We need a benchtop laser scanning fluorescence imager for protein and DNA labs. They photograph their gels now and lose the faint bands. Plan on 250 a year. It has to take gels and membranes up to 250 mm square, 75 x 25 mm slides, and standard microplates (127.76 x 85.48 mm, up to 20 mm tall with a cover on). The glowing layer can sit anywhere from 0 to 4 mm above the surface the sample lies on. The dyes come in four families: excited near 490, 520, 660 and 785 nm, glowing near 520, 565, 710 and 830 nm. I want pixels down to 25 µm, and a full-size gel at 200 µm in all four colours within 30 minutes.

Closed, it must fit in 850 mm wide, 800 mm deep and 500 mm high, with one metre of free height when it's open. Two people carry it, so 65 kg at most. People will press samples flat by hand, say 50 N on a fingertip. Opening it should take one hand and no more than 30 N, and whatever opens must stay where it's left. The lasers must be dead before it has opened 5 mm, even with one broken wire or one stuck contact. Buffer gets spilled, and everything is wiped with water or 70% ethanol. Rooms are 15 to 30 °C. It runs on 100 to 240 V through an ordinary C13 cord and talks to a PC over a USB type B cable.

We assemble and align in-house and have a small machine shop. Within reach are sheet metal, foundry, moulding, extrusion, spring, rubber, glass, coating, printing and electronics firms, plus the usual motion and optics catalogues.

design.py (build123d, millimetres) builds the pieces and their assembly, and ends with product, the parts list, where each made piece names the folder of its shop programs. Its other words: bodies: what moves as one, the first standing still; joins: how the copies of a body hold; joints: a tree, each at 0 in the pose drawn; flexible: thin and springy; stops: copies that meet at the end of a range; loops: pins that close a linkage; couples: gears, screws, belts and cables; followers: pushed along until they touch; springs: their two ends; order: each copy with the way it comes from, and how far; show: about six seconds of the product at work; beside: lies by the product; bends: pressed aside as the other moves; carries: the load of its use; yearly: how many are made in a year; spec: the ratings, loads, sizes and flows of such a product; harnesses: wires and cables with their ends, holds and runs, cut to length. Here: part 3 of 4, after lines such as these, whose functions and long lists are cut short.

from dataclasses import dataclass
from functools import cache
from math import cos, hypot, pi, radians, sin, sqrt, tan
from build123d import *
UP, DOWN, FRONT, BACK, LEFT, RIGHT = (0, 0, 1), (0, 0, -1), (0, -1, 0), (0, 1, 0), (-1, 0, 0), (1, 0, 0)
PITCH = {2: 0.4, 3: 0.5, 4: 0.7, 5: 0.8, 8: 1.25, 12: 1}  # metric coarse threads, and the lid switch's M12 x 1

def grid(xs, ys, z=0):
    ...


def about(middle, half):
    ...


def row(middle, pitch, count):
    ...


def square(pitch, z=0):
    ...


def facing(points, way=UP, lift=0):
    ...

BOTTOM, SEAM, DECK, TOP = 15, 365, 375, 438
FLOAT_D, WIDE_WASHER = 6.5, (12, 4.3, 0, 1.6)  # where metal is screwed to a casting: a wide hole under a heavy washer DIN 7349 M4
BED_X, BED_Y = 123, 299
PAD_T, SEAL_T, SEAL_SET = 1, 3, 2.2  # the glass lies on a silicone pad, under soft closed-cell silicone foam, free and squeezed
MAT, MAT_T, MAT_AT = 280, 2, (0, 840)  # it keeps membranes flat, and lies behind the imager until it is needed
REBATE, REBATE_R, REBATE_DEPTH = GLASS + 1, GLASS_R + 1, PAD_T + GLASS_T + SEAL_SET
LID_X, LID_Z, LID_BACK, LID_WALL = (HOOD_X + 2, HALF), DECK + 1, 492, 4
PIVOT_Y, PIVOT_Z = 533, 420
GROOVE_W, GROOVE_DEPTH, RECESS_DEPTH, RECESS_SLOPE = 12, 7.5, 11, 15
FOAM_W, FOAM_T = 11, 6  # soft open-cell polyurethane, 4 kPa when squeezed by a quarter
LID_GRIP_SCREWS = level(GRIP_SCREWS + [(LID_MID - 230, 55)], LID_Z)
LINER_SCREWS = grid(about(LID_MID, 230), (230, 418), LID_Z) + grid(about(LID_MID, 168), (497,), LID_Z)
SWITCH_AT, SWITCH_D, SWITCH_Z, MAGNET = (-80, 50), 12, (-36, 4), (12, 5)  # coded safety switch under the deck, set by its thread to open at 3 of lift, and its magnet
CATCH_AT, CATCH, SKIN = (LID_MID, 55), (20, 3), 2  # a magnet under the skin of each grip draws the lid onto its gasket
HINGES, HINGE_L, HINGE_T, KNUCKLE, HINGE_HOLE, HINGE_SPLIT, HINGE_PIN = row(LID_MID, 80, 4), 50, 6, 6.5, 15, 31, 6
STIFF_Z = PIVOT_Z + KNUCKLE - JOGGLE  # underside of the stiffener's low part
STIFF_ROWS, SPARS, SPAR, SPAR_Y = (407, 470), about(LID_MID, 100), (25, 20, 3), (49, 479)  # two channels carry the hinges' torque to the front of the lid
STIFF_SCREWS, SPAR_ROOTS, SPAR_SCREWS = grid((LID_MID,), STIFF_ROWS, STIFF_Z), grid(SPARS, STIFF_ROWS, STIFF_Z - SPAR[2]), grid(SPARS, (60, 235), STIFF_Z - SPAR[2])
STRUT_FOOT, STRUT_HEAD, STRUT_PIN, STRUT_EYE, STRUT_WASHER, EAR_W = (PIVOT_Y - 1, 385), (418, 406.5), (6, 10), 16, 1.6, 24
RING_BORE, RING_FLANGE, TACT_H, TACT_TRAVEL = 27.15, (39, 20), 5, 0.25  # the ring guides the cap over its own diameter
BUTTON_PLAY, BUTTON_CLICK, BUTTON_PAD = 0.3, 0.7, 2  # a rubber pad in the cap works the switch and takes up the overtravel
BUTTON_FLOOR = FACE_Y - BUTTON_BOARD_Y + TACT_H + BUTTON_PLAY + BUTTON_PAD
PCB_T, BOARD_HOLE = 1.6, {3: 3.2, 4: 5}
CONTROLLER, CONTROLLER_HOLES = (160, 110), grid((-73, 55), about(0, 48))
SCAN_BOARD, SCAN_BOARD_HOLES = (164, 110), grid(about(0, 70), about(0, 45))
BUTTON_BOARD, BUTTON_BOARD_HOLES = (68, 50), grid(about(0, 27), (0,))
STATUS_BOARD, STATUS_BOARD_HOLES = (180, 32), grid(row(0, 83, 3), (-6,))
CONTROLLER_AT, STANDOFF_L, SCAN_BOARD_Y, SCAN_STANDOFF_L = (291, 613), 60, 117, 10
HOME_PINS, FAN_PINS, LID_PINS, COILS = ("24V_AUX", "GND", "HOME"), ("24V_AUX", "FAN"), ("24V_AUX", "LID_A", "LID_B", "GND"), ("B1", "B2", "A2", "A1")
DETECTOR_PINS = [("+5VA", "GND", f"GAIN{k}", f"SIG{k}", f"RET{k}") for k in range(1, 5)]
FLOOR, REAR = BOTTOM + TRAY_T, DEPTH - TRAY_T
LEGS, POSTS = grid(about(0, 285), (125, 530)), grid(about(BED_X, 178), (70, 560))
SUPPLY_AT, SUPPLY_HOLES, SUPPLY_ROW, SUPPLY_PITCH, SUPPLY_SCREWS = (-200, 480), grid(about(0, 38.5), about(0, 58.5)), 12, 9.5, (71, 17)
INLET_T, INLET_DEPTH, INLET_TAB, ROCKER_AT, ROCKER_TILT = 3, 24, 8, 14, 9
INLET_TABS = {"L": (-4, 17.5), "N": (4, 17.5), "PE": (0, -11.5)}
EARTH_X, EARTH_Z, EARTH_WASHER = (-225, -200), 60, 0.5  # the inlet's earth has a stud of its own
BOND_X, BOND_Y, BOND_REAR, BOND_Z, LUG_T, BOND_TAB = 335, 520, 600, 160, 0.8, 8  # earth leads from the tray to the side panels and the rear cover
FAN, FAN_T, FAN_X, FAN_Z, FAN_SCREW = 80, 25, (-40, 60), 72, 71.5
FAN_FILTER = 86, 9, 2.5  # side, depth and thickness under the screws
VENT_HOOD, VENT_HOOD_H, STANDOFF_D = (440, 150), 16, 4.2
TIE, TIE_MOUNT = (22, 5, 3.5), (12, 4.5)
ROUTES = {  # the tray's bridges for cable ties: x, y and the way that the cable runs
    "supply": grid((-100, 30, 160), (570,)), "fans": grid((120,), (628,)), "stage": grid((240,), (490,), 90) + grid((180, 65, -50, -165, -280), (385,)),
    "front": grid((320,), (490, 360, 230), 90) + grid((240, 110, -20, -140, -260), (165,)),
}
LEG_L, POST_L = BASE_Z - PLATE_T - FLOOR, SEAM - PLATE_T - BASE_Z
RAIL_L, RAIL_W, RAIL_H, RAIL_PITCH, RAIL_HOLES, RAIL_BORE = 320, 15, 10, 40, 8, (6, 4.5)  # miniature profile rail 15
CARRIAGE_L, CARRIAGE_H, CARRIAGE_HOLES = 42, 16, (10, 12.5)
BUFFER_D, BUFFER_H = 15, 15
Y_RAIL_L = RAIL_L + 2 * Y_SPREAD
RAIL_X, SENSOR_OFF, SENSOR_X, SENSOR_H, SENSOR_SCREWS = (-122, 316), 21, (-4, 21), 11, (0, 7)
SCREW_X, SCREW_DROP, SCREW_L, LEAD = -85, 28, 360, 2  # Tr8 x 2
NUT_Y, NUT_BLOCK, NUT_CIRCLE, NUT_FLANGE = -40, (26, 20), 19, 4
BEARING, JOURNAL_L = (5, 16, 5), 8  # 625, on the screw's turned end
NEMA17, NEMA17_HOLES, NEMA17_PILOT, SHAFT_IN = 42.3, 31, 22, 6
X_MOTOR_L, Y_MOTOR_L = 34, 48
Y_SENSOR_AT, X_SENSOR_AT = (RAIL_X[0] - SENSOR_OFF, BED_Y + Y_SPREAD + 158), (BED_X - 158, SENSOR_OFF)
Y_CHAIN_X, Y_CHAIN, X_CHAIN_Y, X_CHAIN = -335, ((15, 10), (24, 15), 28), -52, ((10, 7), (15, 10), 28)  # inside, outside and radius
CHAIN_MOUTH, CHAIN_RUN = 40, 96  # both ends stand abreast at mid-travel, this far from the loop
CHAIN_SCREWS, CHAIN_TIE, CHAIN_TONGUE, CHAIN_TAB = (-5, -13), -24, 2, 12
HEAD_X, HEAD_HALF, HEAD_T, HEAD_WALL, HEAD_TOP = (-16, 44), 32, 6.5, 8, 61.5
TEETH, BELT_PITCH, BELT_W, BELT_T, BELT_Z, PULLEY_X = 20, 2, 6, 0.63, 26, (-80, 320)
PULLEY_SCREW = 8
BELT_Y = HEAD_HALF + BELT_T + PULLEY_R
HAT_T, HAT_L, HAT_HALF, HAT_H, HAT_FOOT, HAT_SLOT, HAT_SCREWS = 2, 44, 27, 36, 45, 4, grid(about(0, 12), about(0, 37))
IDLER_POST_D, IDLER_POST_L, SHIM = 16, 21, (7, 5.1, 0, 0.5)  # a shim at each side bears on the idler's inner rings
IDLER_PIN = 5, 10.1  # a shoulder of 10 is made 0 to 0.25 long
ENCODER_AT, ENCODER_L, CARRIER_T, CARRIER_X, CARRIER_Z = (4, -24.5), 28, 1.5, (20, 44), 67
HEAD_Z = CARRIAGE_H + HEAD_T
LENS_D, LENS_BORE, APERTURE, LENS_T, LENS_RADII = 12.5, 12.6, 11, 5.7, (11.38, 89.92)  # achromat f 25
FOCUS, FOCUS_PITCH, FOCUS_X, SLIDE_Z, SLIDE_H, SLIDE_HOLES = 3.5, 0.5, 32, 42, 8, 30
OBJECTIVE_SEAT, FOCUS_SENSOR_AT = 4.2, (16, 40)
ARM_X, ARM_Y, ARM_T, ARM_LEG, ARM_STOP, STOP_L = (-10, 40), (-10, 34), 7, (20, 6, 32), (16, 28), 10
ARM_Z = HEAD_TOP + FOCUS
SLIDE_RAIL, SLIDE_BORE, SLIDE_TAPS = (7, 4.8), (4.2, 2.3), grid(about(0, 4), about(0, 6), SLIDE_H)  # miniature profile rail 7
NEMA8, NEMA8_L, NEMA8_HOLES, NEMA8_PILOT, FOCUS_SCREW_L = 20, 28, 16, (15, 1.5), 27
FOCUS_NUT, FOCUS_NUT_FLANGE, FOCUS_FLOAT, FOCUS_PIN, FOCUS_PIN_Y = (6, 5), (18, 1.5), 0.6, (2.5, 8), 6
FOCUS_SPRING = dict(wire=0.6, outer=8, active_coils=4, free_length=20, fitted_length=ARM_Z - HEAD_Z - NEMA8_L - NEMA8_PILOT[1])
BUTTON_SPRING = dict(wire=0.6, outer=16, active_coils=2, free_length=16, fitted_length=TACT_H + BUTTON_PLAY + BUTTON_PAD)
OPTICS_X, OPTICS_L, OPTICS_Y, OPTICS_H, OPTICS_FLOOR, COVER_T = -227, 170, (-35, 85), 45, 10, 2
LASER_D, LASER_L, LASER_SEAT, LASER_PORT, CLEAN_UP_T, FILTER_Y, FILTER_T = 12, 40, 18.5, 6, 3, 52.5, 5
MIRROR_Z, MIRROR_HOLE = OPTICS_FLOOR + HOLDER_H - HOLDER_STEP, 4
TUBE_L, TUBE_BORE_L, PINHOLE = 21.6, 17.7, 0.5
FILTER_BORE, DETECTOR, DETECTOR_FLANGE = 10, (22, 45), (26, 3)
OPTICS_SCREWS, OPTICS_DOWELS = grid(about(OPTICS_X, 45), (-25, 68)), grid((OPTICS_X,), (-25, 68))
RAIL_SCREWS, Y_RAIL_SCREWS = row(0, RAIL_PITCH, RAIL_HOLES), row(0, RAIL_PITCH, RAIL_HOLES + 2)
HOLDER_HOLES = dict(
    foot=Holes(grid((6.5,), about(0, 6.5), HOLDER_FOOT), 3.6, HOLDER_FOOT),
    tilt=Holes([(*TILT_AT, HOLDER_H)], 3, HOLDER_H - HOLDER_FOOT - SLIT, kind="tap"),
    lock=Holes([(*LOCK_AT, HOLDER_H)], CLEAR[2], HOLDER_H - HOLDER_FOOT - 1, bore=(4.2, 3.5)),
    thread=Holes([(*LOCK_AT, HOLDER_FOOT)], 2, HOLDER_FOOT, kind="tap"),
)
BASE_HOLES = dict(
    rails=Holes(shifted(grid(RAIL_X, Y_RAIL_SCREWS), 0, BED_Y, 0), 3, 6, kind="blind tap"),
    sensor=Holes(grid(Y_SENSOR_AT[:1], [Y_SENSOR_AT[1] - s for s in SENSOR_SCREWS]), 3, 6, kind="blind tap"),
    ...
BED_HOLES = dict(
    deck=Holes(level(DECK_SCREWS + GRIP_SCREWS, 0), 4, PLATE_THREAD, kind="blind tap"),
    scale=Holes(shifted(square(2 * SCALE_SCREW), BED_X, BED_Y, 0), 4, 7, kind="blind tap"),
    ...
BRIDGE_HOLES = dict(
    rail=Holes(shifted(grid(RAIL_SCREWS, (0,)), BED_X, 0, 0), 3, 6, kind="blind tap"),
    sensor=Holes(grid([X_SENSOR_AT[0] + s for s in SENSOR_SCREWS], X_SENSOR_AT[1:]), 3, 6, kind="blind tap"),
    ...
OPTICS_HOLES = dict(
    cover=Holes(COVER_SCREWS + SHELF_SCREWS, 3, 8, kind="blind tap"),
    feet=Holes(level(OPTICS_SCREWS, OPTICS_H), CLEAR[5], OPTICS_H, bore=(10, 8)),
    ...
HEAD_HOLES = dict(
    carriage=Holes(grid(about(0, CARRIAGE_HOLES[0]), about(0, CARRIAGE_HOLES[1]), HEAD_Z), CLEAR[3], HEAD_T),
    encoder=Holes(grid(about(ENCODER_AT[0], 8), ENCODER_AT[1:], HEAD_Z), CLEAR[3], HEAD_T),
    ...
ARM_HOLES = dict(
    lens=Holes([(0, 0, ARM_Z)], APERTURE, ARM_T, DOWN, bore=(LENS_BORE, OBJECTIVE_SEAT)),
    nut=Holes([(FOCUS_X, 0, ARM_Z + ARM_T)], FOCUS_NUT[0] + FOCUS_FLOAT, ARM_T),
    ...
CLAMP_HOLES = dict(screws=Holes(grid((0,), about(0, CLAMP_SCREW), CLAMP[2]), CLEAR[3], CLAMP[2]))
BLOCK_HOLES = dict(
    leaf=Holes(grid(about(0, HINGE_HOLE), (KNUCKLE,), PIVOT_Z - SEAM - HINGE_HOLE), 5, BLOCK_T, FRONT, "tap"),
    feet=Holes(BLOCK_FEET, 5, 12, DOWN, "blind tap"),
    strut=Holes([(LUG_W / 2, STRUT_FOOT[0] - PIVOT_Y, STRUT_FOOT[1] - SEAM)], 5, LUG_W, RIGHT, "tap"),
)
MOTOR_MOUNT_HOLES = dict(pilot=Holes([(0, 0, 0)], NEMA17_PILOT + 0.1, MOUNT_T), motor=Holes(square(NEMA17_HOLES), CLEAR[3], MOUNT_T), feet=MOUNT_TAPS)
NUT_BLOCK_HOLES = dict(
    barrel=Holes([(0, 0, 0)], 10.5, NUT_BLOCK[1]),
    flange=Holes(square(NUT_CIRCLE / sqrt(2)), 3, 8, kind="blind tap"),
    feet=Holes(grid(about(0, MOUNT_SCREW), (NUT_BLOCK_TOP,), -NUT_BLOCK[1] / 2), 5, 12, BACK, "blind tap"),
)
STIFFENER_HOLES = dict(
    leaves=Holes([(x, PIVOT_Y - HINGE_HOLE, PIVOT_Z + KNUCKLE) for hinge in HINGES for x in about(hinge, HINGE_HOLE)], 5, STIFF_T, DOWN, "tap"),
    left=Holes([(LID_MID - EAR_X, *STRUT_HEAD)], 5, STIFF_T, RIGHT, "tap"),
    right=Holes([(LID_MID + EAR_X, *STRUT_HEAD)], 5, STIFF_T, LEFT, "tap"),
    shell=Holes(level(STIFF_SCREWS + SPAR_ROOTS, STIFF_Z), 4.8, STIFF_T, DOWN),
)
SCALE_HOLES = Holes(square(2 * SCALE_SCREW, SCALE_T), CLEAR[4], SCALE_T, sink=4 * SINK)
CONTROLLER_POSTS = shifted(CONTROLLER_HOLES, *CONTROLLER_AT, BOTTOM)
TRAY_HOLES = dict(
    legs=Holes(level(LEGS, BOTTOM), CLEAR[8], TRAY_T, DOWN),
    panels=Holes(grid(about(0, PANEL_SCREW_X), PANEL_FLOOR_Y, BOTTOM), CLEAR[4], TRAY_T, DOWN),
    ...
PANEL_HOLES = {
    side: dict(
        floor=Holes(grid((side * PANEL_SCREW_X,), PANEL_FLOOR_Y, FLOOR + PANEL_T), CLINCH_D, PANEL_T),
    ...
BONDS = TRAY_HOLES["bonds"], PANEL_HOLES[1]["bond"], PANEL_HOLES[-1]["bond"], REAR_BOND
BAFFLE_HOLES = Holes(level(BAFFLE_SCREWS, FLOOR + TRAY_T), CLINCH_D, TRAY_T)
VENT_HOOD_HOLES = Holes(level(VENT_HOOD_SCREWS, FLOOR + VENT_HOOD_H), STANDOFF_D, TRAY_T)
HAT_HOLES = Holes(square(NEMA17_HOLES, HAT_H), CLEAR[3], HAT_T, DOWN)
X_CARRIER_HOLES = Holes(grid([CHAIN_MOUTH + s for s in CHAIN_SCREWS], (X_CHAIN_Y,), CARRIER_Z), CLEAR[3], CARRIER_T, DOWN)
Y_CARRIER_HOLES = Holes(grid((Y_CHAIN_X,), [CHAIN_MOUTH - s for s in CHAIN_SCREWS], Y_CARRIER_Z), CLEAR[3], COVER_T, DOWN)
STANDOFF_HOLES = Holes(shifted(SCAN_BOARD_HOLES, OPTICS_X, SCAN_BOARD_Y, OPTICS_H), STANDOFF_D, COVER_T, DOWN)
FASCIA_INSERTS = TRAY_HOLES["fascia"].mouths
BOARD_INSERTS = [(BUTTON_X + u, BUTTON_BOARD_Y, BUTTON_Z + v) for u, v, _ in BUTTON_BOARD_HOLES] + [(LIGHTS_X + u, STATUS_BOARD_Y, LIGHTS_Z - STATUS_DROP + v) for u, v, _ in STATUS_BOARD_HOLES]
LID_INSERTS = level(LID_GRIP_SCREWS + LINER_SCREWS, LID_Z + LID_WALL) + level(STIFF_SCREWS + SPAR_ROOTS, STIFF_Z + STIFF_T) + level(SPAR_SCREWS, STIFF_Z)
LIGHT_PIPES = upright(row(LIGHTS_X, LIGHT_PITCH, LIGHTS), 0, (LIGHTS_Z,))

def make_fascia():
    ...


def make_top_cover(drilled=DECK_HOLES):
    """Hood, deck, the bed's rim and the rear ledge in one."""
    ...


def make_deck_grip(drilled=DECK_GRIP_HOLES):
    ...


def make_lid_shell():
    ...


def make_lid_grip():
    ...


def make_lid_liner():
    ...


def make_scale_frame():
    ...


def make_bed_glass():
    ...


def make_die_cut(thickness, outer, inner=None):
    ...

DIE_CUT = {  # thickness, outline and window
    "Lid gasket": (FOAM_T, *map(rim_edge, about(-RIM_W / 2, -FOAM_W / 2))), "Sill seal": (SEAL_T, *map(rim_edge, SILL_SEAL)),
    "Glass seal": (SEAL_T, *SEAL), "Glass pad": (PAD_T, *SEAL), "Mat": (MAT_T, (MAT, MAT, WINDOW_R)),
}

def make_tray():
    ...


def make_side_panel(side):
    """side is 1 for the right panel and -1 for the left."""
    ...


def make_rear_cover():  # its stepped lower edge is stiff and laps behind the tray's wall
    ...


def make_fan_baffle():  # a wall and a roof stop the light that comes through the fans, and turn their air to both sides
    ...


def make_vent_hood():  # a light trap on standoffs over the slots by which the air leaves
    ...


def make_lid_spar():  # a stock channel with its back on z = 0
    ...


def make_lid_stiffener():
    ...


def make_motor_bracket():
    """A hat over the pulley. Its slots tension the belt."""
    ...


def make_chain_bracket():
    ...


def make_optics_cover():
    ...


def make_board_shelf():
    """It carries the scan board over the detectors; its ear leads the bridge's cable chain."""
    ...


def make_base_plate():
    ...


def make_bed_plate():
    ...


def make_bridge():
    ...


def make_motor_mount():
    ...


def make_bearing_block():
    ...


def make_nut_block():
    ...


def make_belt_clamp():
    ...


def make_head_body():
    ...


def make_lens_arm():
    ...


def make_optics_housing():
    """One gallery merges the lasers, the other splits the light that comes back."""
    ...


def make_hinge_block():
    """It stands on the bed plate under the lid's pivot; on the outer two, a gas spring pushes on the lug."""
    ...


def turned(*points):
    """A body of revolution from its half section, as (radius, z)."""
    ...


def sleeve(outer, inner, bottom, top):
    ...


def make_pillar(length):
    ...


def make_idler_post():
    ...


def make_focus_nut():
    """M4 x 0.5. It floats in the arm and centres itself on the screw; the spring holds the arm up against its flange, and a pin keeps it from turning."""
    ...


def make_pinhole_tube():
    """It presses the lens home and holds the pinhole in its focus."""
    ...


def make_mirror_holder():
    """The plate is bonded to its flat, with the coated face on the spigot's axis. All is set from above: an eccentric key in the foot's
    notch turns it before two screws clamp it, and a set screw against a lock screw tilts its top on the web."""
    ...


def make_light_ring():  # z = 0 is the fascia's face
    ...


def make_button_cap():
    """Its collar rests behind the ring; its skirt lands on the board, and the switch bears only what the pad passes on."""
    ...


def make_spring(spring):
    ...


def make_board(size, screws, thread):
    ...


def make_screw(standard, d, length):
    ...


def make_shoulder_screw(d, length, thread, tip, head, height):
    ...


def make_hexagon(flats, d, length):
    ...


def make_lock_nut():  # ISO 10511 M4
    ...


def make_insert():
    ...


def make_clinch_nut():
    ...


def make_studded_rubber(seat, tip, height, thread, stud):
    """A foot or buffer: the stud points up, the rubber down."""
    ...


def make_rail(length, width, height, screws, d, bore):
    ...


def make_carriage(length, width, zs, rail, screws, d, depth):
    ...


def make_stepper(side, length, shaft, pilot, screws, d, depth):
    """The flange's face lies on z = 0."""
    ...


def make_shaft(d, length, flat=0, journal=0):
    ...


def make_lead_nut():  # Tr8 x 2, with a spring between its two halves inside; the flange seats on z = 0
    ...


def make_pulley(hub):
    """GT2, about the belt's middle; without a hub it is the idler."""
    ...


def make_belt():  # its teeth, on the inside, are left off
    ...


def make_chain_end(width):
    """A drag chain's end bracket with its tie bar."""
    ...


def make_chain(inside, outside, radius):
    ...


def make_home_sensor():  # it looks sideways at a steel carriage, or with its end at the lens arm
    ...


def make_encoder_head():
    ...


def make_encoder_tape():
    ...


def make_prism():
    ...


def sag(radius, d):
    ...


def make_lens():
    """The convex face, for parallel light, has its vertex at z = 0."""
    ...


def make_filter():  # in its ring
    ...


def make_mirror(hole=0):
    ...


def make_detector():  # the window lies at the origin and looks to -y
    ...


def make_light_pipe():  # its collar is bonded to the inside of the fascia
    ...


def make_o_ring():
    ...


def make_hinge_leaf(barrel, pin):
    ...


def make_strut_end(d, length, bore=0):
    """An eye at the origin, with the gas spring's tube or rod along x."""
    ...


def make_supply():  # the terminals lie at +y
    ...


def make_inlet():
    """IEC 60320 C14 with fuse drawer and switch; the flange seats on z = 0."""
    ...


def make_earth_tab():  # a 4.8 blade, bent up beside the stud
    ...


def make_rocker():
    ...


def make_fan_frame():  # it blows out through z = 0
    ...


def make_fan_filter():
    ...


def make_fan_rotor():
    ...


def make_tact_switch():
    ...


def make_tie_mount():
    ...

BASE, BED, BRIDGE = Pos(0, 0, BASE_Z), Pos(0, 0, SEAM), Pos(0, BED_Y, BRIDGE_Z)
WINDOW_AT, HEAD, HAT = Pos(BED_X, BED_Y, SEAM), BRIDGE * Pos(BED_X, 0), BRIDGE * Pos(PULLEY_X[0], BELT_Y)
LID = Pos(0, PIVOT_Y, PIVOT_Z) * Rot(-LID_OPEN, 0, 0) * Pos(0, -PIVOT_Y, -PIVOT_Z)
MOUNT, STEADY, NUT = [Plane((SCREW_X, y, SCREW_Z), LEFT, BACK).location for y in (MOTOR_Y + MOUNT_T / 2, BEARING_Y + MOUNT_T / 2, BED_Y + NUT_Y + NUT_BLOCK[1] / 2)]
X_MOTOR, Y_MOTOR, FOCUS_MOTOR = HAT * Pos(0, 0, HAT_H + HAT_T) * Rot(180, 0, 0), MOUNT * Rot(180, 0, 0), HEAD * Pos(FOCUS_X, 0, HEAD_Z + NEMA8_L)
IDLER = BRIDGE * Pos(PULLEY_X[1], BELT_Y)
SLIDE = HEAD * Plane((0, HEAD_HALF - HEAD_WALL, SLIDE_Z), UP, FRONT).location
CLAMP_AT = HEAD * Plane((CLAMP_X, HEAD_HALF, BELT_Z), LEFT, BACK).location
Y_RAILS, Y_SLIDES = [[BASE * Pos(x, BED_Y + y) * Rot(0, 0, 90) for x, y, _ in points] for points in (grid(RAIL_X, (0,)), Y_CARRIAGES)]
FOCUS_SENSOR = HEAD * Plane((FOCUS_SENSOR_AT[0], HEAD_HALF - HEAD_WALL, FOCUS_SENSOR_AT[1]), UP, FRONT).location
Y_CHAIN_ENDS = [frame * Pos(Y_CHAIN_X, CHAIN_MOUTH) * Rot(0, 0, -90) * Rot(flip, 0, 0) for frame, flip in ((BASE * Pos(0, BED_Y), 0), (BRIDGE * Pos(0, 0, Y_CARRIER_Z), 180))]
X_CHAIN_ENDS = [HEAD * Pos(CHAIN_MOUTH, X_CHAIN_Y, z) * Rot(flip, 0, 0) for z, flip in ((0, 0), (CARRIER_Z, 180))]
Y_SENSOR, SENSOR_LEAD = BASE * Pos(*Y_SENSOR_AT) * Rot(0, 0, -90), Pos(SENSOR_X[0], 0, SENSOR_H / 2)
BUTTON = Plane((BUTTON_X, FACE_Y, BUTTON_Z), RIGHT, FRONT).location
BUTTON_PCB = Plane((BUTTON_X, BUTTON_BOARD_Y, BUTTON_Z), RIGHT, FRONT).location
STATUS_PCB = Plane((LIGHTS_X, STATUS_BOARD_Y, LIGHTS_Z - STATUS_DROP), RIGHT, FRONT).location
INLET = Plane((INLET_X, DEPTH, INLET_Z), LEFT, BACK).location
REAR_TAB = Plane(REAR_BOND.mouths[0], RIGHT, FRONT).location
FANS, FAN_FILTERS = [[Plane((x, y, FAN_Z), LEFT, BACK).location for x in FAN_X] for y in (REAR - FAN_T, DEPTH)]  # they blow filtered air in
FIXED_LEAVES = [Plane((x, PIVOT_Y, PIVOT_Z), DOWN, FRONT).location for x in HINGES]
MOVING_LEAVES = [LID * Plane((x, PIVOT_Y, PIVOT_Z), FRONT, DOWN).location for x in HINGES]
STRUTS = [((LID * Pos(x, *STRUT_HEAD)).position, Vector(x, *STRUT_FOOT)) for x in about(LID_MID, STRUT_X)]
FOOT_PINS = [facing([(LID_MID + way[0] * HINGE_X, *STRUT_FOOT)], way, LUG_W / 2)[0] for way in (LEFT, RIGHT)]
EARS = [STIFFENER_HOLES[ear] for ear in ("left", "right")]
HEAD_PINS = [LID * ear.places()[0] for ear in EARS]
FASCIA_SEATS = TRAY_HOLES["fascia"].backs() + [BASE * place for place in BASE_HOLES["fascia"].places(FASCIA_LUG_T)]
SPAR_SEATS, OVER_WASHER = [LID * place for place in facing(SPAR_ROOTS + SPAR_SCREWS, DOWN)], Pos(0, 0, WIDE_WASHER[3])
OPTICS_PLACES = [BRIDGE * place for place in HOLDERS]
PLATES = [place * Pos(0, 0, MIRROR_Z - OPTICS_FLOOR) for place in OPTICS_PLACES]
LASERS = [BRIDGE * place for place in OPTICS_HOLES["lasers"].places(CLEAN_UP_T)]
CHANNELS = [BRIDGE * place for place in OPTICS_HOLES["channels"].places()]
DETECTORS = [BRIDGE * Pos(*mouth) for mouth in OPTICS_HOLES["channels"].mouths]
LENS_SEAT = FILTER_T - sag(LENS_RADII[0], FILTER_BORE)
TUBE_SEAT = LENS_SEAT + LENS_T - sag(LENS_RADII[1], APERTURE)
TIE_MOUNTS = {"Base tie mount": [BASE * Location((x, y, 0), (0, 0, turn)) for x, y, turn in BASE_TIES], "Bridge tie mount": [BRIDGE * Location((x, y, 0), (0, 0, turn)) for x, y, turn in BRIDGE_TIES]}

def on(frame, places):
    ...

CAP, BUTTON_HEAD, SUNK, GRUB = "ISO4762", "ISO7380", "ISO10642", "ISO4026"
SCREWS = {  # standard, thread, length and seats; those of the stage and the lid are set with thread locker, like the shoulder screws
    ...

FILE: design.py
    "Y motor screw": (CAP, 3, 16, on(MOUNT, MOTOR_MOUNT_HOLES["motor"].backs())),
    "Lead nut screw": (CAP, 3, 10, on(NUT, NUT_BLOCK_HOLES["flange"].places(NUT_FLANGE))),
    "Bed screw": (SUNK, 8, 25, on(BED, BED_HOLES["posts"].places())),
    "Scale screw": (SUNK, 4, 14, on(WINDOW_AT, SCALE_HOLES.places())),
    "Hinge block screw": (CAP, 5, 20, on(BED, BED_HOLES["hinges"].backs())),
    "Fixed leaf screw": (SUNK, 5, 16, [place for x in HINGES for place in on(BED * Pos(x, PIVOT_Y), BLOCK_HOLES["leaf"].places(HINGE_T))]),
    "Moving leaf screw": (SUNK, 5, 12, on(LID, STIFFENER_HOLES["leaves"].places(HINGE_T))),
    "Stiffener screw": (CAP, 4, 12, on(LID, facing(STIFF_SCREWS, DOWN))),
    "Spar root screw": (CAP, 4, 16, [place * OVER_WASHER for place in SPAR_SEATS[:4]]),
    "Spar screw": (CAP, 4, 10, [place * OVER_WASHER for place in SPAR_SEATS[4:]]),
    "Lid screw": (SUNK, 4, 10, on(LID, facing(LID_GRIP_SCREWS + LINER_SCREWS, DOWN))),
    "Y carriage screw": (CAP, 3, 10, on(BRIDGE, BRIDGE_HOLES["carriages"].places())),
    "Nut block screw": (CAP, 5, 20, on(BRIDGE, BRIDGE_HOLES["nut"].places())),
    "X rail screw": (CAP, 3, 10, on(BRIDGE, BRIDGE_HOLES["rail"].places(RAIL_H - RAIL_BORE[1]))),
    "X sensor screw": (CAP, 3, 16, on(BRIDGE, BRIDGE_HOLES["sensor"].places(SENSOR_H))),
    "X chain screw": (SUNK, 3, 6, on(BRIDGE, BRIDGE_HOLES["chain"].places(CHAIN_TONGUE))),
    "Bracket screw": (CAP, 4, 10, on(BRIDGE, BRIDGE_HOLES["bracket"].places(HAT_T))),
    "X motor screw": (CAP, 3, 6, on(HAT, HAT_HOLES.places())),
    "Pulley screw": (GRUB, 3, 6, on(HAT, facing([(8, 0, BELT_Z - PULLEY_SCREW)], RIGHT))),
    "Idler post screw": (CAP, 4, 20, on(BRIDGE, BRIDGE_HOLES["idler"].backs())),
    "Optics screw": (CAP, 5, 45, on(BRIDGE, OPTICS_HOLES["feet"].places())),
    "Holder screw": (CAP, 3, 10, [seat for place in OPTICS_PLACES for seat in on(place, HOLDER_HOLES["foot"].places())]),
    "Tilt screw": (GRUB, 3, 10, [place * HOLDER_HOLES["tilt"].places()[0] for place in OPTICS_PLACES]),
    "Tilt lock screw": (CAP, 2, 10, [place * HOLDER_HOLES["lock"].places()[0] for place in OPTICS_PLACES]),
    "Laser screw": (GRUB, 3, 8, on(BRIDGE, OPTICS_HOLES["grubs"].places(-1.04))),
    "Detector screw": (CAP, 3, 10, on(BRIDGE, OPTICS_HOLES["detectors"].places(DETECTOR_FLANGE[1]))),
    "Optics cover screw": (BUTTON_HEAD, 3, 8, on(BRIDGE, OPTICS_HOLES["cover"].places(COVER_T))),
    "Scan board screw": (BUTTON_HEAD, 3, 6, on(BRIDGE, facing(STANDOFF_HOLES.mouths, UP, SCAN_STANDOFF_L + PCB_T))),
    "X carriage screw": (CAP, 3, 10, on(HEAD, HEAD_HOLES["carriage"].places())),
    "Encoder screw": (CAP, 3, 10, on(HEAD, HEAD_HOLES["encoder"].places())),
    "Focus motor screw": (CAP, 2, 8, on(HEAD, HEAD_HOLES["motor"].places())),
    "Focus sensor screw": (CAP, 3, 16, on(FOCUS_SENSOR, facing(grid(SENSOR_SCREWS, (0,), SENSOR_H)))),
    "Slide screw": (CAP, 2, 8, on(SLIDE, facing(grid(about(0, SLIDE_HOLES / 2), (0,), SLIDE_RAIL[1] - SLIDE_BORE[1])))),
    "Clamp screw": (CAP, 3, 8, on(CLAMP_AT, CLAMP_HOLES["screws"].places())),
    "Chain bracket screw": (CAP, 3, 6, on(HEAD, HEAD_HOLES["carrier"].places(CARRIER_T))),
    "X carrier screw": (SUNK, 3, 8, on(HEAD, X_CARRIER_HOLES.places(CHAIN_TONGUE))),
    "Y carrier screw": (SUNK, 3, 8, on(BRIDGE, Y_CARRIER_HOLES.places(CHAIN_TONGUE))),
    "Arm screw": (CAP, 2, 8, on(HEAD, ARM_HOLES["slide"].places())),
}


def screws(name):
    return [place * make_screw(*SCREWS[name][:3]) for place in SCREWS[name][3]]


if __name__ == "__main__":
    insert, clinch_nut, rail = make_insert(), make_clinch_nut(), make_rail(RAIL_L, RAIL_W, RAIL_H, RAIL_SCREWS, 3, RAIL_BORE)
    carriage = make_carriage(CARRIAGE_L, 32, (4, CARRIAGE_H), (RAIL_W, RAIL_H), grid(*[about(0, half) for half in CARRIAGE_HOLES], CARRIAGE_H), 3, 4)
    leg, post, nut_m3 = make_pillar(LEG_L), make_pillar(POST_L), make_hexagon(5.5, 3, 2.4)
    foot, buffer = make_studded_rubber(30, 25, BOTTOM, 8, 20), make_studded_rubber(BUFFER_D, BUFFER_D, BUFFER_H, 4, 10)
    strut_pin, nema17 = make_shoulder_screw(*STRUT_PIN, 5, 9.5, 10, 4.5), ((NEMA17_PILOT, 2), square(NEMA17_HOLES), 3, 4.5)
    holder, mirror_plate, lens, band_filter, detector, laser = make_mirror_holder(), make_mirror(), make_lens(), make_filter(), make_detector(), sleeve(LASER_D, 0, 0, LASER_L)
    tube, washer, block, tie_mount, light_pipe = make_pinhole_tube(), sleeve(*WIDE_WASHER), make_hinge_block(), make_tie_mount(), make_light_pipe()
    clean_up = sleeve(LASER_D, 0, -CLEAN_UP_T, 0)
    assembly = Compound(children=[
        make_tray(),  # Tray-1
        *[Pos(x, y, FLOOR) * leg for x, y, _ in LEGS],  # Leg
        *[Pos(x, y, BOTTOM) * foot for x, y, _ in LEGS],  # Foot
        Pos(*SUPPLY_AT, FLOOR) * make_supply(),  # Power supply-1
        *[place * sleeve(7, 3.2, 0, 0.5) for place in TRAY_HOLES["supply"].places()],  # Supply washer
        INLET * make_inlet(),  # Mains inlet-1
        INLET * Pos(0, ROCKER_AT, INLET_T - 1) * Rot(0, ROCKER_TILT, 0) * make_rocker(),  # Mains rocker-1
        *[place * nut_m3 for place in TRAY_HOLES["inlet"].backs()],  # Inlet nut
        *[place * sleeve(4, 0, 0, 12) for place in facing(TRAY_HOLES["earth"].mouths, FRONT)],  # Earth stud
        *[place * sleeve(8, 4.3, 0, EARTH_WASHER) for place in TRAY_HOLES["earth"].backs()],  # Earth washer
        *[place * Pos(0, 0, EARTH_WASHER + LUG_T) * make_lock_nut() for place in TRAY_HOLES["earth"].backs()],  # Earth nut
        *[place * make_fan_frame() for place in FANS],  # Fan frame
        *[place * make_fan_rotor() for place in FANS],  # Fan rotor
        *[place * make_fan_filter() for place in FAN_FILTERS],  # Fan filter frame
        *[place * sleeve(FAN - 4, 0, 0, FAN_FILTER[1] - 1) for place in FAN_FILTERS],  # Fan filter mat
        make_fan_baffle(),  # Fan baffle-1
        make_vent_hood(),  # Vent hood-1
        *[place * sleeve(STANDOFF_D, 3, 0, VENT_HOOD_H) for place in facing(VENT_HOOD_HOLES.mouths, DOWN)],  # Hood standoff
        *[place * clinch_nut for place in BAFFLE_HOLES.places()],  # Baffle nut
        *[Pos(x, y, FLOOR) * make_hexagon(7, 4, STANDOFF_L) for x, y, _ in CONTROLLER_POSTS],  # Controller standoff
        Pos(*CONTROLLER_AT, FLOOR + STANDOFF_L) * make_board(CONTROLLER, CONTROLLER_HOLES, 4),  # Controller board-1
        make_side_panel(1),  # Right panel-1
        make_side_panel(-1),  # Left panel-1
        *[place * clinch_nut for side in (1, -1) for place in PANEL_HOLES[side]["floor"].places() + PANEL_HOLES[side]["rear"].places()],  # Panel nut
        make_rear_cover(),  # Rear cover-1
        *[place * sleeve(4, 0, 0, 10) for holes in BONDS for place in holes.places(-holes.depth)],  # Bond stud
        *[place * make_lock_nut() for holes in BONDS for place in holes.places(LUG_T)],  # Bond nut
        REAR_TAB * make_earth_tab(),  # Earth tab-1
        make_fascia(),  # Fascia-1
        *[place * insert for place in facing(FASCIA_INSERTS + BOARD_INSERTS, BACK)],  # Fascia insert
        *[place * washer for place in FASCIA_SEATS],  # Fascia washer
        *[place * light_pipe for place in facing(LIGHT_PIPES, BACK)],  # Light pipe
        STATUS_PCB * Pos(0, 0, -PCB_T) * make_board(STATUS_BOARD, STATUS_BOARD_HOLES, 4),  # Status board-1
        BUTTON * make_light_ring(),  # Light ring-1
        BUTTON * make_button_cap(),  # Button cap-1
        BUTTON * Pos(0, 0, BUTTON_FLOOR) * turned((0, 0), (0, -BUTTON_PAD), (2.5, -BUTTON_PAD), (3, 0)),  # Button pad-1
        BUTTON_PCB * make_spring(BUTTON_SPRING),  # Button spring-1
        BUTTON_PCB * Pos(0, 0, -PCB_T) * make_board(BUTTON_BOARD, BUTTON_BOARD_HOLES, 4),  # Button board-1
        BUTTON_PCB * make_tact_switch(),  # Tact switch-1
        BUTTON_PCB * sleeve(3.5, 0, 2.7, TACT_H),  # Tact plunger-1
        make_top_cover(),  # Top cover-1
        make_deck_grip(),  # Deck grip-1
        *[place * sleeve(CATCH[0], 0, 0, CATCH[1]) for place in (Pos(*CATCH_AT, DECK - SKIN - CATCH[1]), LID * Pos(*CATCH_AT, LID_Z + SKIN))],  # Catch magnet
        BASE * make_base_plate(),  # Base plate-1
        *[BASE * Pos(*p) * post for p in POSTS],  # Post
        *[place * make_rail(Y_RAIL_L, RAIL_W, RAIL_H, Y_RAIL_SCREWS, 3, RAIL_BORE) for place in Y_RAILS],  # Y rail
        *[place * carriage for place in Y_SLIDES],  # Y carriage
        *[BASE * place * buffer for place in facing(BASE_HOLES["buffers"].mouths, DOWN)],  # Y buffer
        Y_SENSOR * make_home_sensor(),  # Y home sensor-1
        Y_CHAIN_ENDS[0] * make_chain(*Y_CHAIN),  # Y chain-1
        Y_CHAIN_ENDS[1] * make_chain_end(Y_CHAIN[0][0] - 1),  # Y end bracket-1
        *[BRIDGE * place * nut_m3 for place in Y_CARRIER_HOLES.backs()],  # Y carrier nut
        *[place * tie_mount for place in TIE_MOUNTS["Base tie mount"]],  # Base tie mount
        MOUNT * make_motor_mount(),  # Motor mount-1

        Y_MOTOR * make_stepper(NEMA17, Y_MOTOR_L, 8, *nema17),  # Y motor-1
        Y_MOTOR * make_shaft(8, SCREW_L, journal=JOURNAL_L),  # Lead screw-1
        NUT * make_lead_nut(),  # Lead nut-1
        NUT * make_nut_block(),  # Nut block-1
        STEADY * make_bearing_block(),  # Bearing block-1
        STEADY * Pos(0, 0, -BEARING[2]) * sleeve(BEARING[1], 9, 0, BEARING[2]),  # Bearing outer ring-1
        STEADY * Pos(0, 0, -BEARING[2]) * sleeve(8.5, BEARING[0], 0, BEARING[2]),  # Bearing inner ring-1
        BRIDGE * make_bridge(),  # Bridge-1
        HEAD * rail,  # X rail-1
        HEAD * carriage,  # X carriage-1
        *[BRIDGE * place * buffer for place in facing(BRIDGE_HOLES["buffers"].mouths, DOWN)],  # X buffer
        BRIDGE * Pos(*X_SENSOR_AT) * make_home_sensor(),  # X home sensor-1
        BRIDGE * make_encoder_tape(),  # Encoder tape-1
        X_CHAIN_ENDS[0] * make_chain(*X_CHAIN),  # X chain-1
        X_CHAIN_ENDS[1] * make_chain_end(X_CHAIN[0][0] - 1),  # X end bracket-1
        *[HEAD * place * nut_m3 for place in X_CARRIER_HOLES.backs()],  # X carrier nut
        *[place * tie_mount for place in TIE_MOUNTS["Bridge tie mount"]],  # Bridge tie mount
        HAT * make_motor_bracket(),  # Motor bracket-1
        X_MOTOR * make_stepper(NEMA17, X_MOTOR_L, 5, *nema17),  # X motor-1
        X_MOTOR * make_shaft(5, 24, 15),  # X motor shaft-1
        HAT * Pos(0, 0, BELT_Z) * make_pulley(7),  # Pulley-1
        IDLER * make_idler_post(),  # Idler post-1
        IDLER * Pos(0, 0, BELT_Z) * make_pulley(0),  # Idler-1
        *[IDLER * Pos(0, 0, z) * sleeve(*SHIM) for z in (IDLER_POST_L, IDLER_POST_L + IDLER_PIN[1] - SHIM[3])],  # Idler shim
        IDLER * Pos(0, 0, IDLER_POST_L) * make_shoulder_screw(*IDLER_PIN, 4, 8, 9, 4),  # Idler screw-1
        BRIDGE * Pos(sum(PULLEY_X) / 2, BELT_Y, BELT_Z) * make_belt(),  # Belt-1
        HEAD * make_head_body(),  # Head body-1
        CLAMP_AT * make_belt_clamp(),  # Belt clamp-1
        HEAD * make_chain_bracket(),  # Chain bracket-1
        HEAD * make_encoder_head(),  # Encoder head-1
        HEAD * Pos(0, 0, HEAD_Z) * make_prism(),  # Head mirror-1
        SLIDE * make_rail(SLIDE_HOLES + 8, *SLIDE_RAIL, row(0, SLIDE_HOLES / 2, 3), 2, SLIDE_BORE),  # Focus rail-1
        SLIDE * make_carriage(22.5, 17, (1.5, SLIDE_H), SLIDE_RAIL, SLIDE_TAPS, 2, 2.5),  # Focus carriage-1
        FOCUS_MOTOR * make_stepper(NEMA8, NEMA8_L, 4, NEMA8_PILOT, square(NEMA8_HOLES, -NEMA8_L), 2, 4),  # Focus motor-1
        FOCUS_MOTOR * make_shaft(4, FOCUS_SCREW_L),  # Focus screw-1
        FOCUS_MOTOR * Pos(0, 0, NEMA8_PILOT[1]) * make_spring(FOCUS_SPRING),  # Focus spring-1
        HEAD * make_lens_arm(),  # Lens arm-1
        HEAD * Pos(FOCUS_X, 0, ARM_Z + ARM_T) * make_focus_nut(),  # Focus nut-1
        HEAD * ARM_HOLES["pin"].places(2 - FOCUS_PIN[1])[0] * sleeve(FOCUS_PIN[0], 0, 0, FOCUS_PIN[1]),  # Focus pin-1
        FOCUS_SENSOR * make_home_sensor(),  # Focus home sensor-1
        HEAD * Pos(0, 0, ARM_Z + OBJECTIVE_SEAT - LENS_T + sag(LENS_RADII[1], APERTURE)) * lens,  # Objective-1
        HEAD * Pos(*ARM_STOP, HEAD_TOP) * make_shoulder_screw(4, STOP_L, 3, 7, 7, 3),  # Focus stop-1
        BRIDGE * make_optics_housing(),  # Optics housing-1
        *[BRIDGE * Pos(x, y, -9) * sleeve(4, 0, 0, 16) for x, y, _ in OPTICS_DOWELS],  # Dowel
        *[place * holder for place in OPTICS_PLACES],  # Mirror holder
        *[PLATES[k] * mirror_plate for k in (0, 5, 9)],  # Mirror
        *[PLATES[k] * mirror_plate for k in (1, 2, 3, 6, 7, 8)],  # Dichroic
        PLATES[4] * make_mirror(MIRROR_HOLE),  # Pierced mirror-1
        LASERS[0] * laser,  # Laser 784-1
        LASERS[1] * laser,  # Laser 658-1
        LASERS[2] * laser,  # Laser 520-1
        LASERS[3] * laser,  # Laser 488-1
        LASERS[0] * clean_up,  # Clean-up filter 784-1
        LASERS[1] * clean_up,  # Clean-up filter 658-1
        LASERS[2] * clean_up,  # Clean-up filter 520-1
        LASERS[3] * clean_up,  # Clean-up filter 488-1
        CHANNELS[0] * band_filter,  # Filter 832-1
        CHANNELS[1] * band_filter,  # Filter 710-1
        CHANNELS[2] * band_filter,  # Filter 565-1
        CHANNELS[3] * band_filter,  # Filter 518-1
        *[place * Pos(0, 0, LENS_SEAT) * lens for place in CHANNELS],  # Detector lens
        *[place * Pos(0, 0, TUBE_SEAT) * tube for place in CHANNELS],  # Pinhole tube
        *[place * Pos(0, 0, (TUBE_SEAT + TUBE_L + OPTICS_Y[1] - FILTER_Y) / 2) * make_o_ring() for place in CHANNELS],  # O-ring
        *[place * detector for place in DETECTORS[:3]],
        DETECTORS[3] * detector,
        BRIDGE * make_optics_cover(),  # Optics cover-1
        BRIDGE * make_board_shelf(),  # Board shelf-1
        *[BRIDGE * Pos(*p) * sleeve(STANDOFF_D, 3, 0, SCAN_STANDOFF_L) for p in STANDOFF_HOLES.mouths],  # Scan standoff
        BRIDGE * Pos(OPTICS_X, SCAN_BOARD_Y, OPTICS_H + SCAN_STANDOFF_L) * make_board(SCAN_BOARD, SCAN_BOARD_HOLES, 3),  # Scan board-1
        BED * make_bed_plate(),  # Bed plate-1
        WINDOW_AT * Pos(0, 0, -REBATE_DEPTH) * make_die_cut(*DIE_CUT["Glass pad"]),  # Glass pad-1
        WINDOW_AT * Pos(0, 0, -SEAL_SET) * make_die_cut(*DIE_CUT["Glass seal"]),  # Glass seal-1
        WINDOW_AT * Pos(0, 0, -SEAL_SET) * make_die_cut(*DIE_CUT["Sill seal"]),  # Sill seal-1
        Pos(*MAT_AT) * make_die_cut(*DIE_CUT["Mat"]),  # Mat-1
        WINDOW_AT * Pos(0, 0, PAD_T - REBATE_DEPTH) * make_bed_glass(),  # Bed glass-1
        WINDOW_AT * make_scale_frame(),  # Scale frame-1
        BED * Pos(*SWITCH_AT) * sleeve(SWITCH_D, 0, *SWITCH_Z),  # Lid switch-1
        BED * BED_HOLES["switch"].backs()[0] * make_hexagon(18, SWITCH_D, 6),  # Switch nut-1
        *[BED * Pos(x, PIVOT_Y) * block for x in HINGES],  # Hinge block
        *[place * make_hinge_leaf(HINGE_SPLIT, True) for place in FIXED_LEAVES],  # Fixed leaf
        *[place * make_hinge_leaf(HINGE_L - HINGE_SPLIT - 0.2, False) for place in MOVING_LEAVES],  # Moving leaf
        *[Plane(top, base - top, RIGHT).location * make_strut_end(15, 70, 6.04) for top, base in STRUTS],  # Strut tube
        *[Plane(base, top - base, RIGHT).location * make_strut_end(6, 65) for top, base in STRUTS],  # Strut rod
        *[place * strut_pin for place in FOOT_PINS],  # Strut foot pin
        *[place * strut_pin for place in HEAD_PINS],  # Strut head pin
        *[place * Pos(0, 0, z) * sleeve(12, 6.4, 0, STRUT_WASHER) for place in FOOT_PINS + HEAD_PINS for z in about((STRUT_PIN[1] - STRUT_WASHER) / 2, 3.9)],  # Strut washer
        *[LID * ear.backs()[0] * make_hexagon(8, 5, 2.5) for ear in EARS],  # Strut nut
        LID * make_lid_stiffener(),  # Lid stiffener-1
        *[LID * Plane((x, 0, STIFF_Z), BACK, DOWN).location * make_lid_spar() for x in SPARS],  # Lid spar
        *[place * washer for place in SPAR_SEATS],  # Spar washer
        LID * make_lid_shell(),  # Lid shell-1
        *[LID * place * insert for place in facing(LID_INSERTS, DOWN)],  # Lid insert
        LID * make_lid_grip(),  # Lid grip-1
        LID * Pos(*SWITCH_AT, LID_Z + SKIN) * sleeve(MAGNET[0], 0, 0, MAGNET[1]),  # Magnet-1
        LID * make_lid_liner(),  # Lid liner-1
        LID * Pos(BED_X, BED_Y, LID_Z + GROOVE_DEPTH - FOAM_T) * make_die_cut(*DIE_CUT["Lid gasket"]),  # Lid gasket-1
        *screws("Supply screw"),  # Supply screw
        *screws("Inlet screw"),  # Inlet screw
        *screws("Fan screw"),  # Fan screw
        *screws("Baffle screw"),  # Baffle screw
        *screws("Hood screw"),  # Hood screw
        *screws("Standoff screw"),  # Standoff screw
        *screws("Controller screw"),  # Controller screw
        *screws("Panel screw"),  # Panel screw
        *screws("Corner screw"),  # Corner screw
        *screws("Rear screw"),  # Rear screw
        *screws("Fascia screw"),  # Fascia screw
        *screws("Fascia lug screw"),  # Fascia lug screw
        *screws("Front board screw"),  # Front board screw
        *screws("Deck screw"),  # Deck screw
        *screws("Deck grip screw"),  # Deck grip screw
        *screws("Base screw"),  # Base screw
        *screws("Post screw"),  # Post screw
        *screws("Y rail screw"),  # Y rail screw
        *screws("Y sensor screw"),  # Y sensor screw
        *screws("Y chain screw"),  # Y chain screw
        *screws("Mount screw"),  # Mount screw
        *screws("Y motor screw"),  # Y motor screw
        *screws("Lead nut screw"),  # Lead nut screw
        *screws("Bed screw"),  # Bed screw
        *screws("Scale screw"),  # Scale screw
        *screws("Hinge block screw"),  # Hinge block screw
        *screws("Fixed leaf screw"),  # Fixed leaf screw
        *screws("Moving leaf screw"),  # Moving leaf screw
        *screws("Stiffener screw"),  # Stiffener screw
        *screws("Spar root screw"),  # Spar root screw
        *screws("Spar screw"),  # Spar screw
        *screws("Lid screw"),  # Lid screw
        *screws("Y carriage screw"),  # Y carriage screw
        *screws("Nut block screw"),  # Nut block screw
        *screws("X rail screw"),  # X rail screw
        *screws("X sensor screw"),  # X sensor screw
        *screws("X chain screw"),  # X chain screw
        *screws("Bracket screw"),  # Bracket screw
        *screws("X motor screw"),  # X motor screw
        *screws("Pulley screw"),  # Pulley screw
        *screws("Idler post screw"),  # Idler post screw
        *screws("Optics screw"),  # Optics screw
        *screws("Holder screw"),  # Holder screw
        *screws("Tilt screw"),  # Tilt screw
        *screws("Tilt lock screw"),  # Tilt lock screw
        *screws("Laser screw"),  # Laser screw
        *screws("Detector screw"),  # Detector screw
        *screws("Optics cover screw"),  # Optics cover screw
        *screws("Scan board screw"),  # Scan board screw
        *screws("X carriage screw"),  # X carriage screw
        *screws("Encoder screw"),  # Encoder screw
        *screws("Focus motor screw"),  # Focus motor screw
        *screws("Focus sensor screw"),  # Focus sensor screw
        *screws("Slide screw"),  # Slide screw
        *screws("Clamp screw"),  # Clamp screw
        *screws("Chain bracket screw"),  # Chain bracket screw
        *screws("X carrier screw"),  # X carrier screw
        *screws("Y carrier screw"),  # Y carrier screw
        *screws("Arm screw"),  # Arm screw
    ])


def made(name, material, finish, **more):
    return {name: {"folder": name.lower().replace(" ", "_"), "material": material, "finish": finish, **more}}


def unit(bought, material, finish, grams, *threads):
    return {"bought": bought, "material": material, "finish": finish, "grams": grams, "threads": [t for group in threads for t in group]}


def tapped(mouths, d, depth, male=False, pitch=0):
    """Threads that run along z from their mouths."""
    return [{"male": male, "d": d, "pitch": pitch or PITCH[d], "from": list(p), "to": [p[0], p[1], p[2] + depth]} for p in mouths]


def each(name, count=0):
    return [f"{name}-{k + 1}" for k in range(count or len(SCREWS[name][3]))]


def one(*names):
    return [f"{name}-1" for name in names]


def xyz(place):
    return [round(v, 3) for v in (place.position if isinstance(place, Location) else place)]


def way_of(place):
    return xyz(Plane(place).z_dir)


def put(copies, way=None, travel=60, **more):
    step = {"put": one(copies) if isinstance(copies, str) and copies[0] != "@" else [copies] if isinstance(copies, str) else copies}
    return {**step, **({"from": xyz(way), "travel": travel} if way else {}), **more}


def drive(name, only=None, **more):
    """The step that drives the screws of this name."""
    _, _, length, seats = SCREWS[name]
    return put([copy for k, copy in enumerate(each(name)) if only is None or k in only], way_of(seats[0]), **{"travel": length + 5, **more})


def rail_steps(axis, rails, carriages, holes, way):
    """The carriages are pushed to one end while the screws of the other half are driven."""
    riders = each(f"{axis} carriage", carriages)
    halves = [drive(f"{axis} rail screw", [k for k, at in enumerate(holes * rails) if at * shift < 0], aside=dict.fromkeys(riders, xyz(Vector(way) * shift))) for shift in about(0, 100)]
    return [put(each(f"{axis} rail", rails) + riders, UP), *halves, put(each(f"{axis} buffer", 2), UP, 20), put(f"{axis} home sensor", UP), drive(f"{axis} sensor screw")]


def chain_steps(axis):
    return [put(f"{axis} end bracket", DOWN, 15), drive(f"{axis} carrier screw"), put(each(f"{axis} carrier nut", 2), UP, 10)]


def hinge(name, fixed, moves, place, axis, **more):
    return {"name": name, "type": "hinge", "on": fixed, "moves": moves, "at": xyz(place), "axis": xyz(axis), **more}


def slide(name, fixed, moves, place, axis, span, **more):
    return {**hinge(name, fixed, moves, place, axis, range=list(span), **more), "type": "slide"}


def plug(board, ref, **more):
    return {"board": f"{board} board-1", "ref": ref, **more}


def end(copy, by, place, out, across, **more):
    return {"on": copy, "by": by, "at": xyz(place), "out": list(out), "row": list(across), **more}


def tie(copy, place, along):
    return {"tie": copy, "at": xyz(place), "along": list(along)}


def tray_ties(route, lift):
    return {f"tie {k}": tie("Tray-1", (x, y, FLOOR + TIE[2] + lift), BACK if turn else RIGHT) for k, (x, y, turn) in enumerate(ROUTES[route], 1)}


def trunk(route):
    """From tie to tie, with more slack round a corner."""
    via = ["tie 1"]
    for k, (a, b) in enumerate(zip(ROUTES[route], ROUTES[route][1:]), 2):
        via += [round(hypot(b[0] - a[0], b[1] - a[1]) + (3 if a[2] == b[2] else 22)), f"tie {k}"]
    return {"via": via, "cover": "braid"}


def mount_tie(name, k, lift, along):
    return tie(f"{name} tie mount-{k}", TIE_MOUNTS[f"{name} tie mount"][k - 1] * Pos(0, 0, TIE_MOUNT[1] + lift), along)


def chain_ties(axis, ends, lift, along):
    return {name: tie(f"{axis} {piece}-1", place * Pos(CHAIN_TIE, 0, TIE_MOUNT[1] + lift), along) for name, piece, place in zip(("fixed", "moving"), ("chain", "end bracket"), ends)}


def chain_run(height, lift):
    return {"via": ["fixed", round(2 * (CHAIN_RUN - CHAIN_TIE) + pi * (height / 2 - TIE_MOUNT[1] - lift)), "moving"], "chain": True}


def cores(nets, socket, unit, size, amps, first=1):
    """One wire for each net, pin by pin."""
    return [[net, f"{socket}.{first + k}", f"{unit}.{k + 1}", f"{size} {COLOURS[k]}", amps] for k, net in enumerate(nets)]


def cable(nets, socket, unit, kind, d, amps):
    """A jacketed cable, pin by pin; a screen is crimped in with the ground core."""
    return {"kind": f"{len(nets)}x{kind}", "d": d, "from": socket, "to": unit, "cores": [[net, str(k + 1), str(k + 1), COLOURS[k], amps] for k, net in enumerate(nets)]}


def terminal(k):
    """The supply's screws from the left: L, N, PE, minus, minus, plus, plus."""
    return Pos(SUPPLY_AT[0] + row(SUPPLY_ROW, SUPPLY_PITCH, 7)[k], SUPPLY_AT[1] + SUPPLY_SCREWS[0], FLOOR + SUPPLY_SCREWS[1])


LASER_NAMES = {784: 25, 658: 25, 520: 20, 488: 15}  # nm: mW
FILTER_NAMES = {832: 37, 710: 40, 565: 24, 518: 22}  # nm: width
LASER_COPIES, FILTER_COPIES = [f"Laser {nm}-1" for nm in LASER_NAMES], [f"Filter {nm}-1" for nm in FILTER_NAMES]
CLEAN_UP_COPIES = [f"Clean-up filter {nm}-1" for nm in LASER_NAMES]
BOND_STUDS, BOND_NUTS = each("Bond stud", 6), each("Bond nut", 6)
DETECTOR_COPIES = each("Photodiode module", 3) + one("Photomultiplier")

# Wiring
COLOURS = "red", "black", "yellow", "blue", "white", "green", "orange"
HARNESSES = [
    {"name": "Mains", "after": "Inlet nut-2",
     "ends": {**{f"inlet {net}": end("Mains inlet-1", "spade 4.8", INLET * Pos(*tab, -INLET_DEPTH - INLET_TAB), FRONT, UP) for net, tab in INLET_TABS.items()},
              **{f"supply {net}": end("Power supply-1", "fork M4", terminal(k), BACK, UP) for k, net in enumerate(INLET_TABS)},
              **{name: end(stud, "ring M4", (x, REAR - EARTH_WASHER, EARTH_Z), out, FRONT) for name, stud, x, out in zip(("stud in", "stud out"), each("Earth stud", 2), EARTH_X, (LEFT, RIGHT))}},
     "runs": [{"via": via, "cover": "clear sleeve"} for via in (["inlet L", 120, "supply L"], ["inlet N", 135, "supply N"], ["stud out", 140, "supply PE"])] + [["inlet PE", 85, "stud in"]],
     "wires": [["L", "inlet L.1", "supply L.1", "0.75 mm2 brown", 1.2], ["N", "inlet N.1", "supply N.1", "0.75 mm2 blue", 1.2],
               ["PE", "inlet PE.1", "stud in.1", "0.75 mm2 green-yellow"], ["PE", "stud out.1", "supply PE.1", "0.75 mm2 green-yellow"]]},
    *[{"name": f"{name} bond", "after": "Corner screw-1",
       "ends": {"tray": end(BOND_STUDS[k], "ring M4", TRAY_HOLES["bonds"].mouths[k], BACK if k == 2 else FRONT, UP), "cover": far},
       "runs": [["tray", length, "cover"]], "wires": [["PE", "tray.1", "cover.1", "0.75 mm2 green-yellow"]]}
      for k, (name, length, far) in enumerate([("Right", 70, end(BOND_STUDS[3], "ring M4", BONDS[1].mouths[0], FRONT, UP)), ("Left", 70, end(BOND_STUDS[4], "ring M4", BONDS[2].mouths[0], FRONT, UP)),
                                               ("Rear", 200, end("Earth tab-1", "spade 4.8", REAR_TAB * Pos(0, LUG_T / 2 - BOND_TAB, BOND_TAB), FRONT, RIGHT))])],
    {"name": "Supply", "after": "Controller screw-1",
     "ends": {"board": plug("Controller", "J1"), "minus": end("Power supply-1", "fork M4", terminal(4), BACK, UP), "plus": end("Power supply-1", "fork M4", terminal(5), BACK, UP)},
     "holds": tray_ties("supply", 2.8),
     "runs": [{"via": ["minus", 95, "tie 1"], "cover": "sleeve"}, {"via": ["plus", 85, "tie 1"], "cover": "sleeve"}, trunk("supply"), ["tie 3", 130, "board"]],
     "wires": [["24V_IN", "board.1", "plus.1", "AWG18 red", 3], ["GND", "board.2", "minus.1", "AWG18 black", 3]]},
    {"name": "Fans", "after": "Controller screw-1",
     "ends": {**{f"fan {k}": end(f"Fan frame-{k}", "lead", place * Pos(side * FAN_SCREW / 2, -FAN / 4), FRONT, UP) for k, place, side in zip((1, 2), FANS, (-1, 1))}, **{ref: plug("Controller", ref) for ref in ("J7", "J8")}},
     "holds": tray_ties("fans", 2.2),
     "runs": [["fan 1", 150, "tie 1", 130, "J7"], ["fan 2", 125, "tie 1", 135, "J8"]],
     "wires": cores(FAN_PINS, "J7", "fan 1", "AWG26", 0.1) + cores(FAN_PINS, "J8", "fan 2", "AWG26", 0.1)},
    *[{"name": f"Laser {k}", "after": "Scan board screw-1",
       "ends": {"board": plug("Scan", f"J{4 + k}", keyed="a label with the wavelength"), "laser": end(copy, "lead", place * Pos(0, 0, LASER_L), FRONT, RIGHT)},
       "runs": [["laser", 190, "board"]], "cables": [cable(("LASER_5V", "GND", f"MOD{k}"), "board", "laser", "0.08 cable", 3, 0.2)]} for k, (copy, place) in enumerate(zip(LASER_COPIES, LASERS), 1)],
    *[{"name": f"Detector {k}", "after": "Scan board screw-1",
       "ends": {"board": plug("Scan", f"J{8 + k}", keyed="a label with the wavelength"), "detector": end(copy, "lead", place * Pos(0, DETECTOR[1]), BACK, RIGHT)},
       "runs": [["detector", 170, xyz(place * Pos(0, 2.5 * DETECTOR[1], DETECTOR[1])), "board"]], "cables": [cable(DETECTOR_PINS[k - 1], "board", "detector", "0.05 screened cable", 3.2, 0.1)]} for k, (copy, place) in enumerate(zip(DETECTOR_COPIES, DETECTORS), 1)],
    {"name": "X motor", "after": "Scan board screw-1",
     "ends": {"board": plug("Scan", "J2"), "motor": end("X motor-1", "lead", X_MOTOR * Pos(-NEMA17 / 2, 0, 6 - X_MOTOR_L), LEFT, BACK)},
     "runs": [["motor", 150, "board"]], "cables": [cable([f"X_{coil}" for coil in COILS], "board", "motor", "0.14 cable", 3.9, 1)]},
    {"name": "X home", "after": "Scan board screw-1",
     "ends": {"board": plug("Scan", "J3"), "sensor": end("X home sensor-1", "lead", BRIDGE * Pos(*X_SENSOR_AT) * SENSOR_LEAD, LEFT, BACK)},
     "holds": {"tie": mount_tie("Bridge", 3, 1.7, RIGHT)},
     "runs": [["sensor", 80, "tie", 180, "board"]], "cables": [cable(HOME_PINS, "board", "sensor", "0.08 cable", 3, 0.02)]},
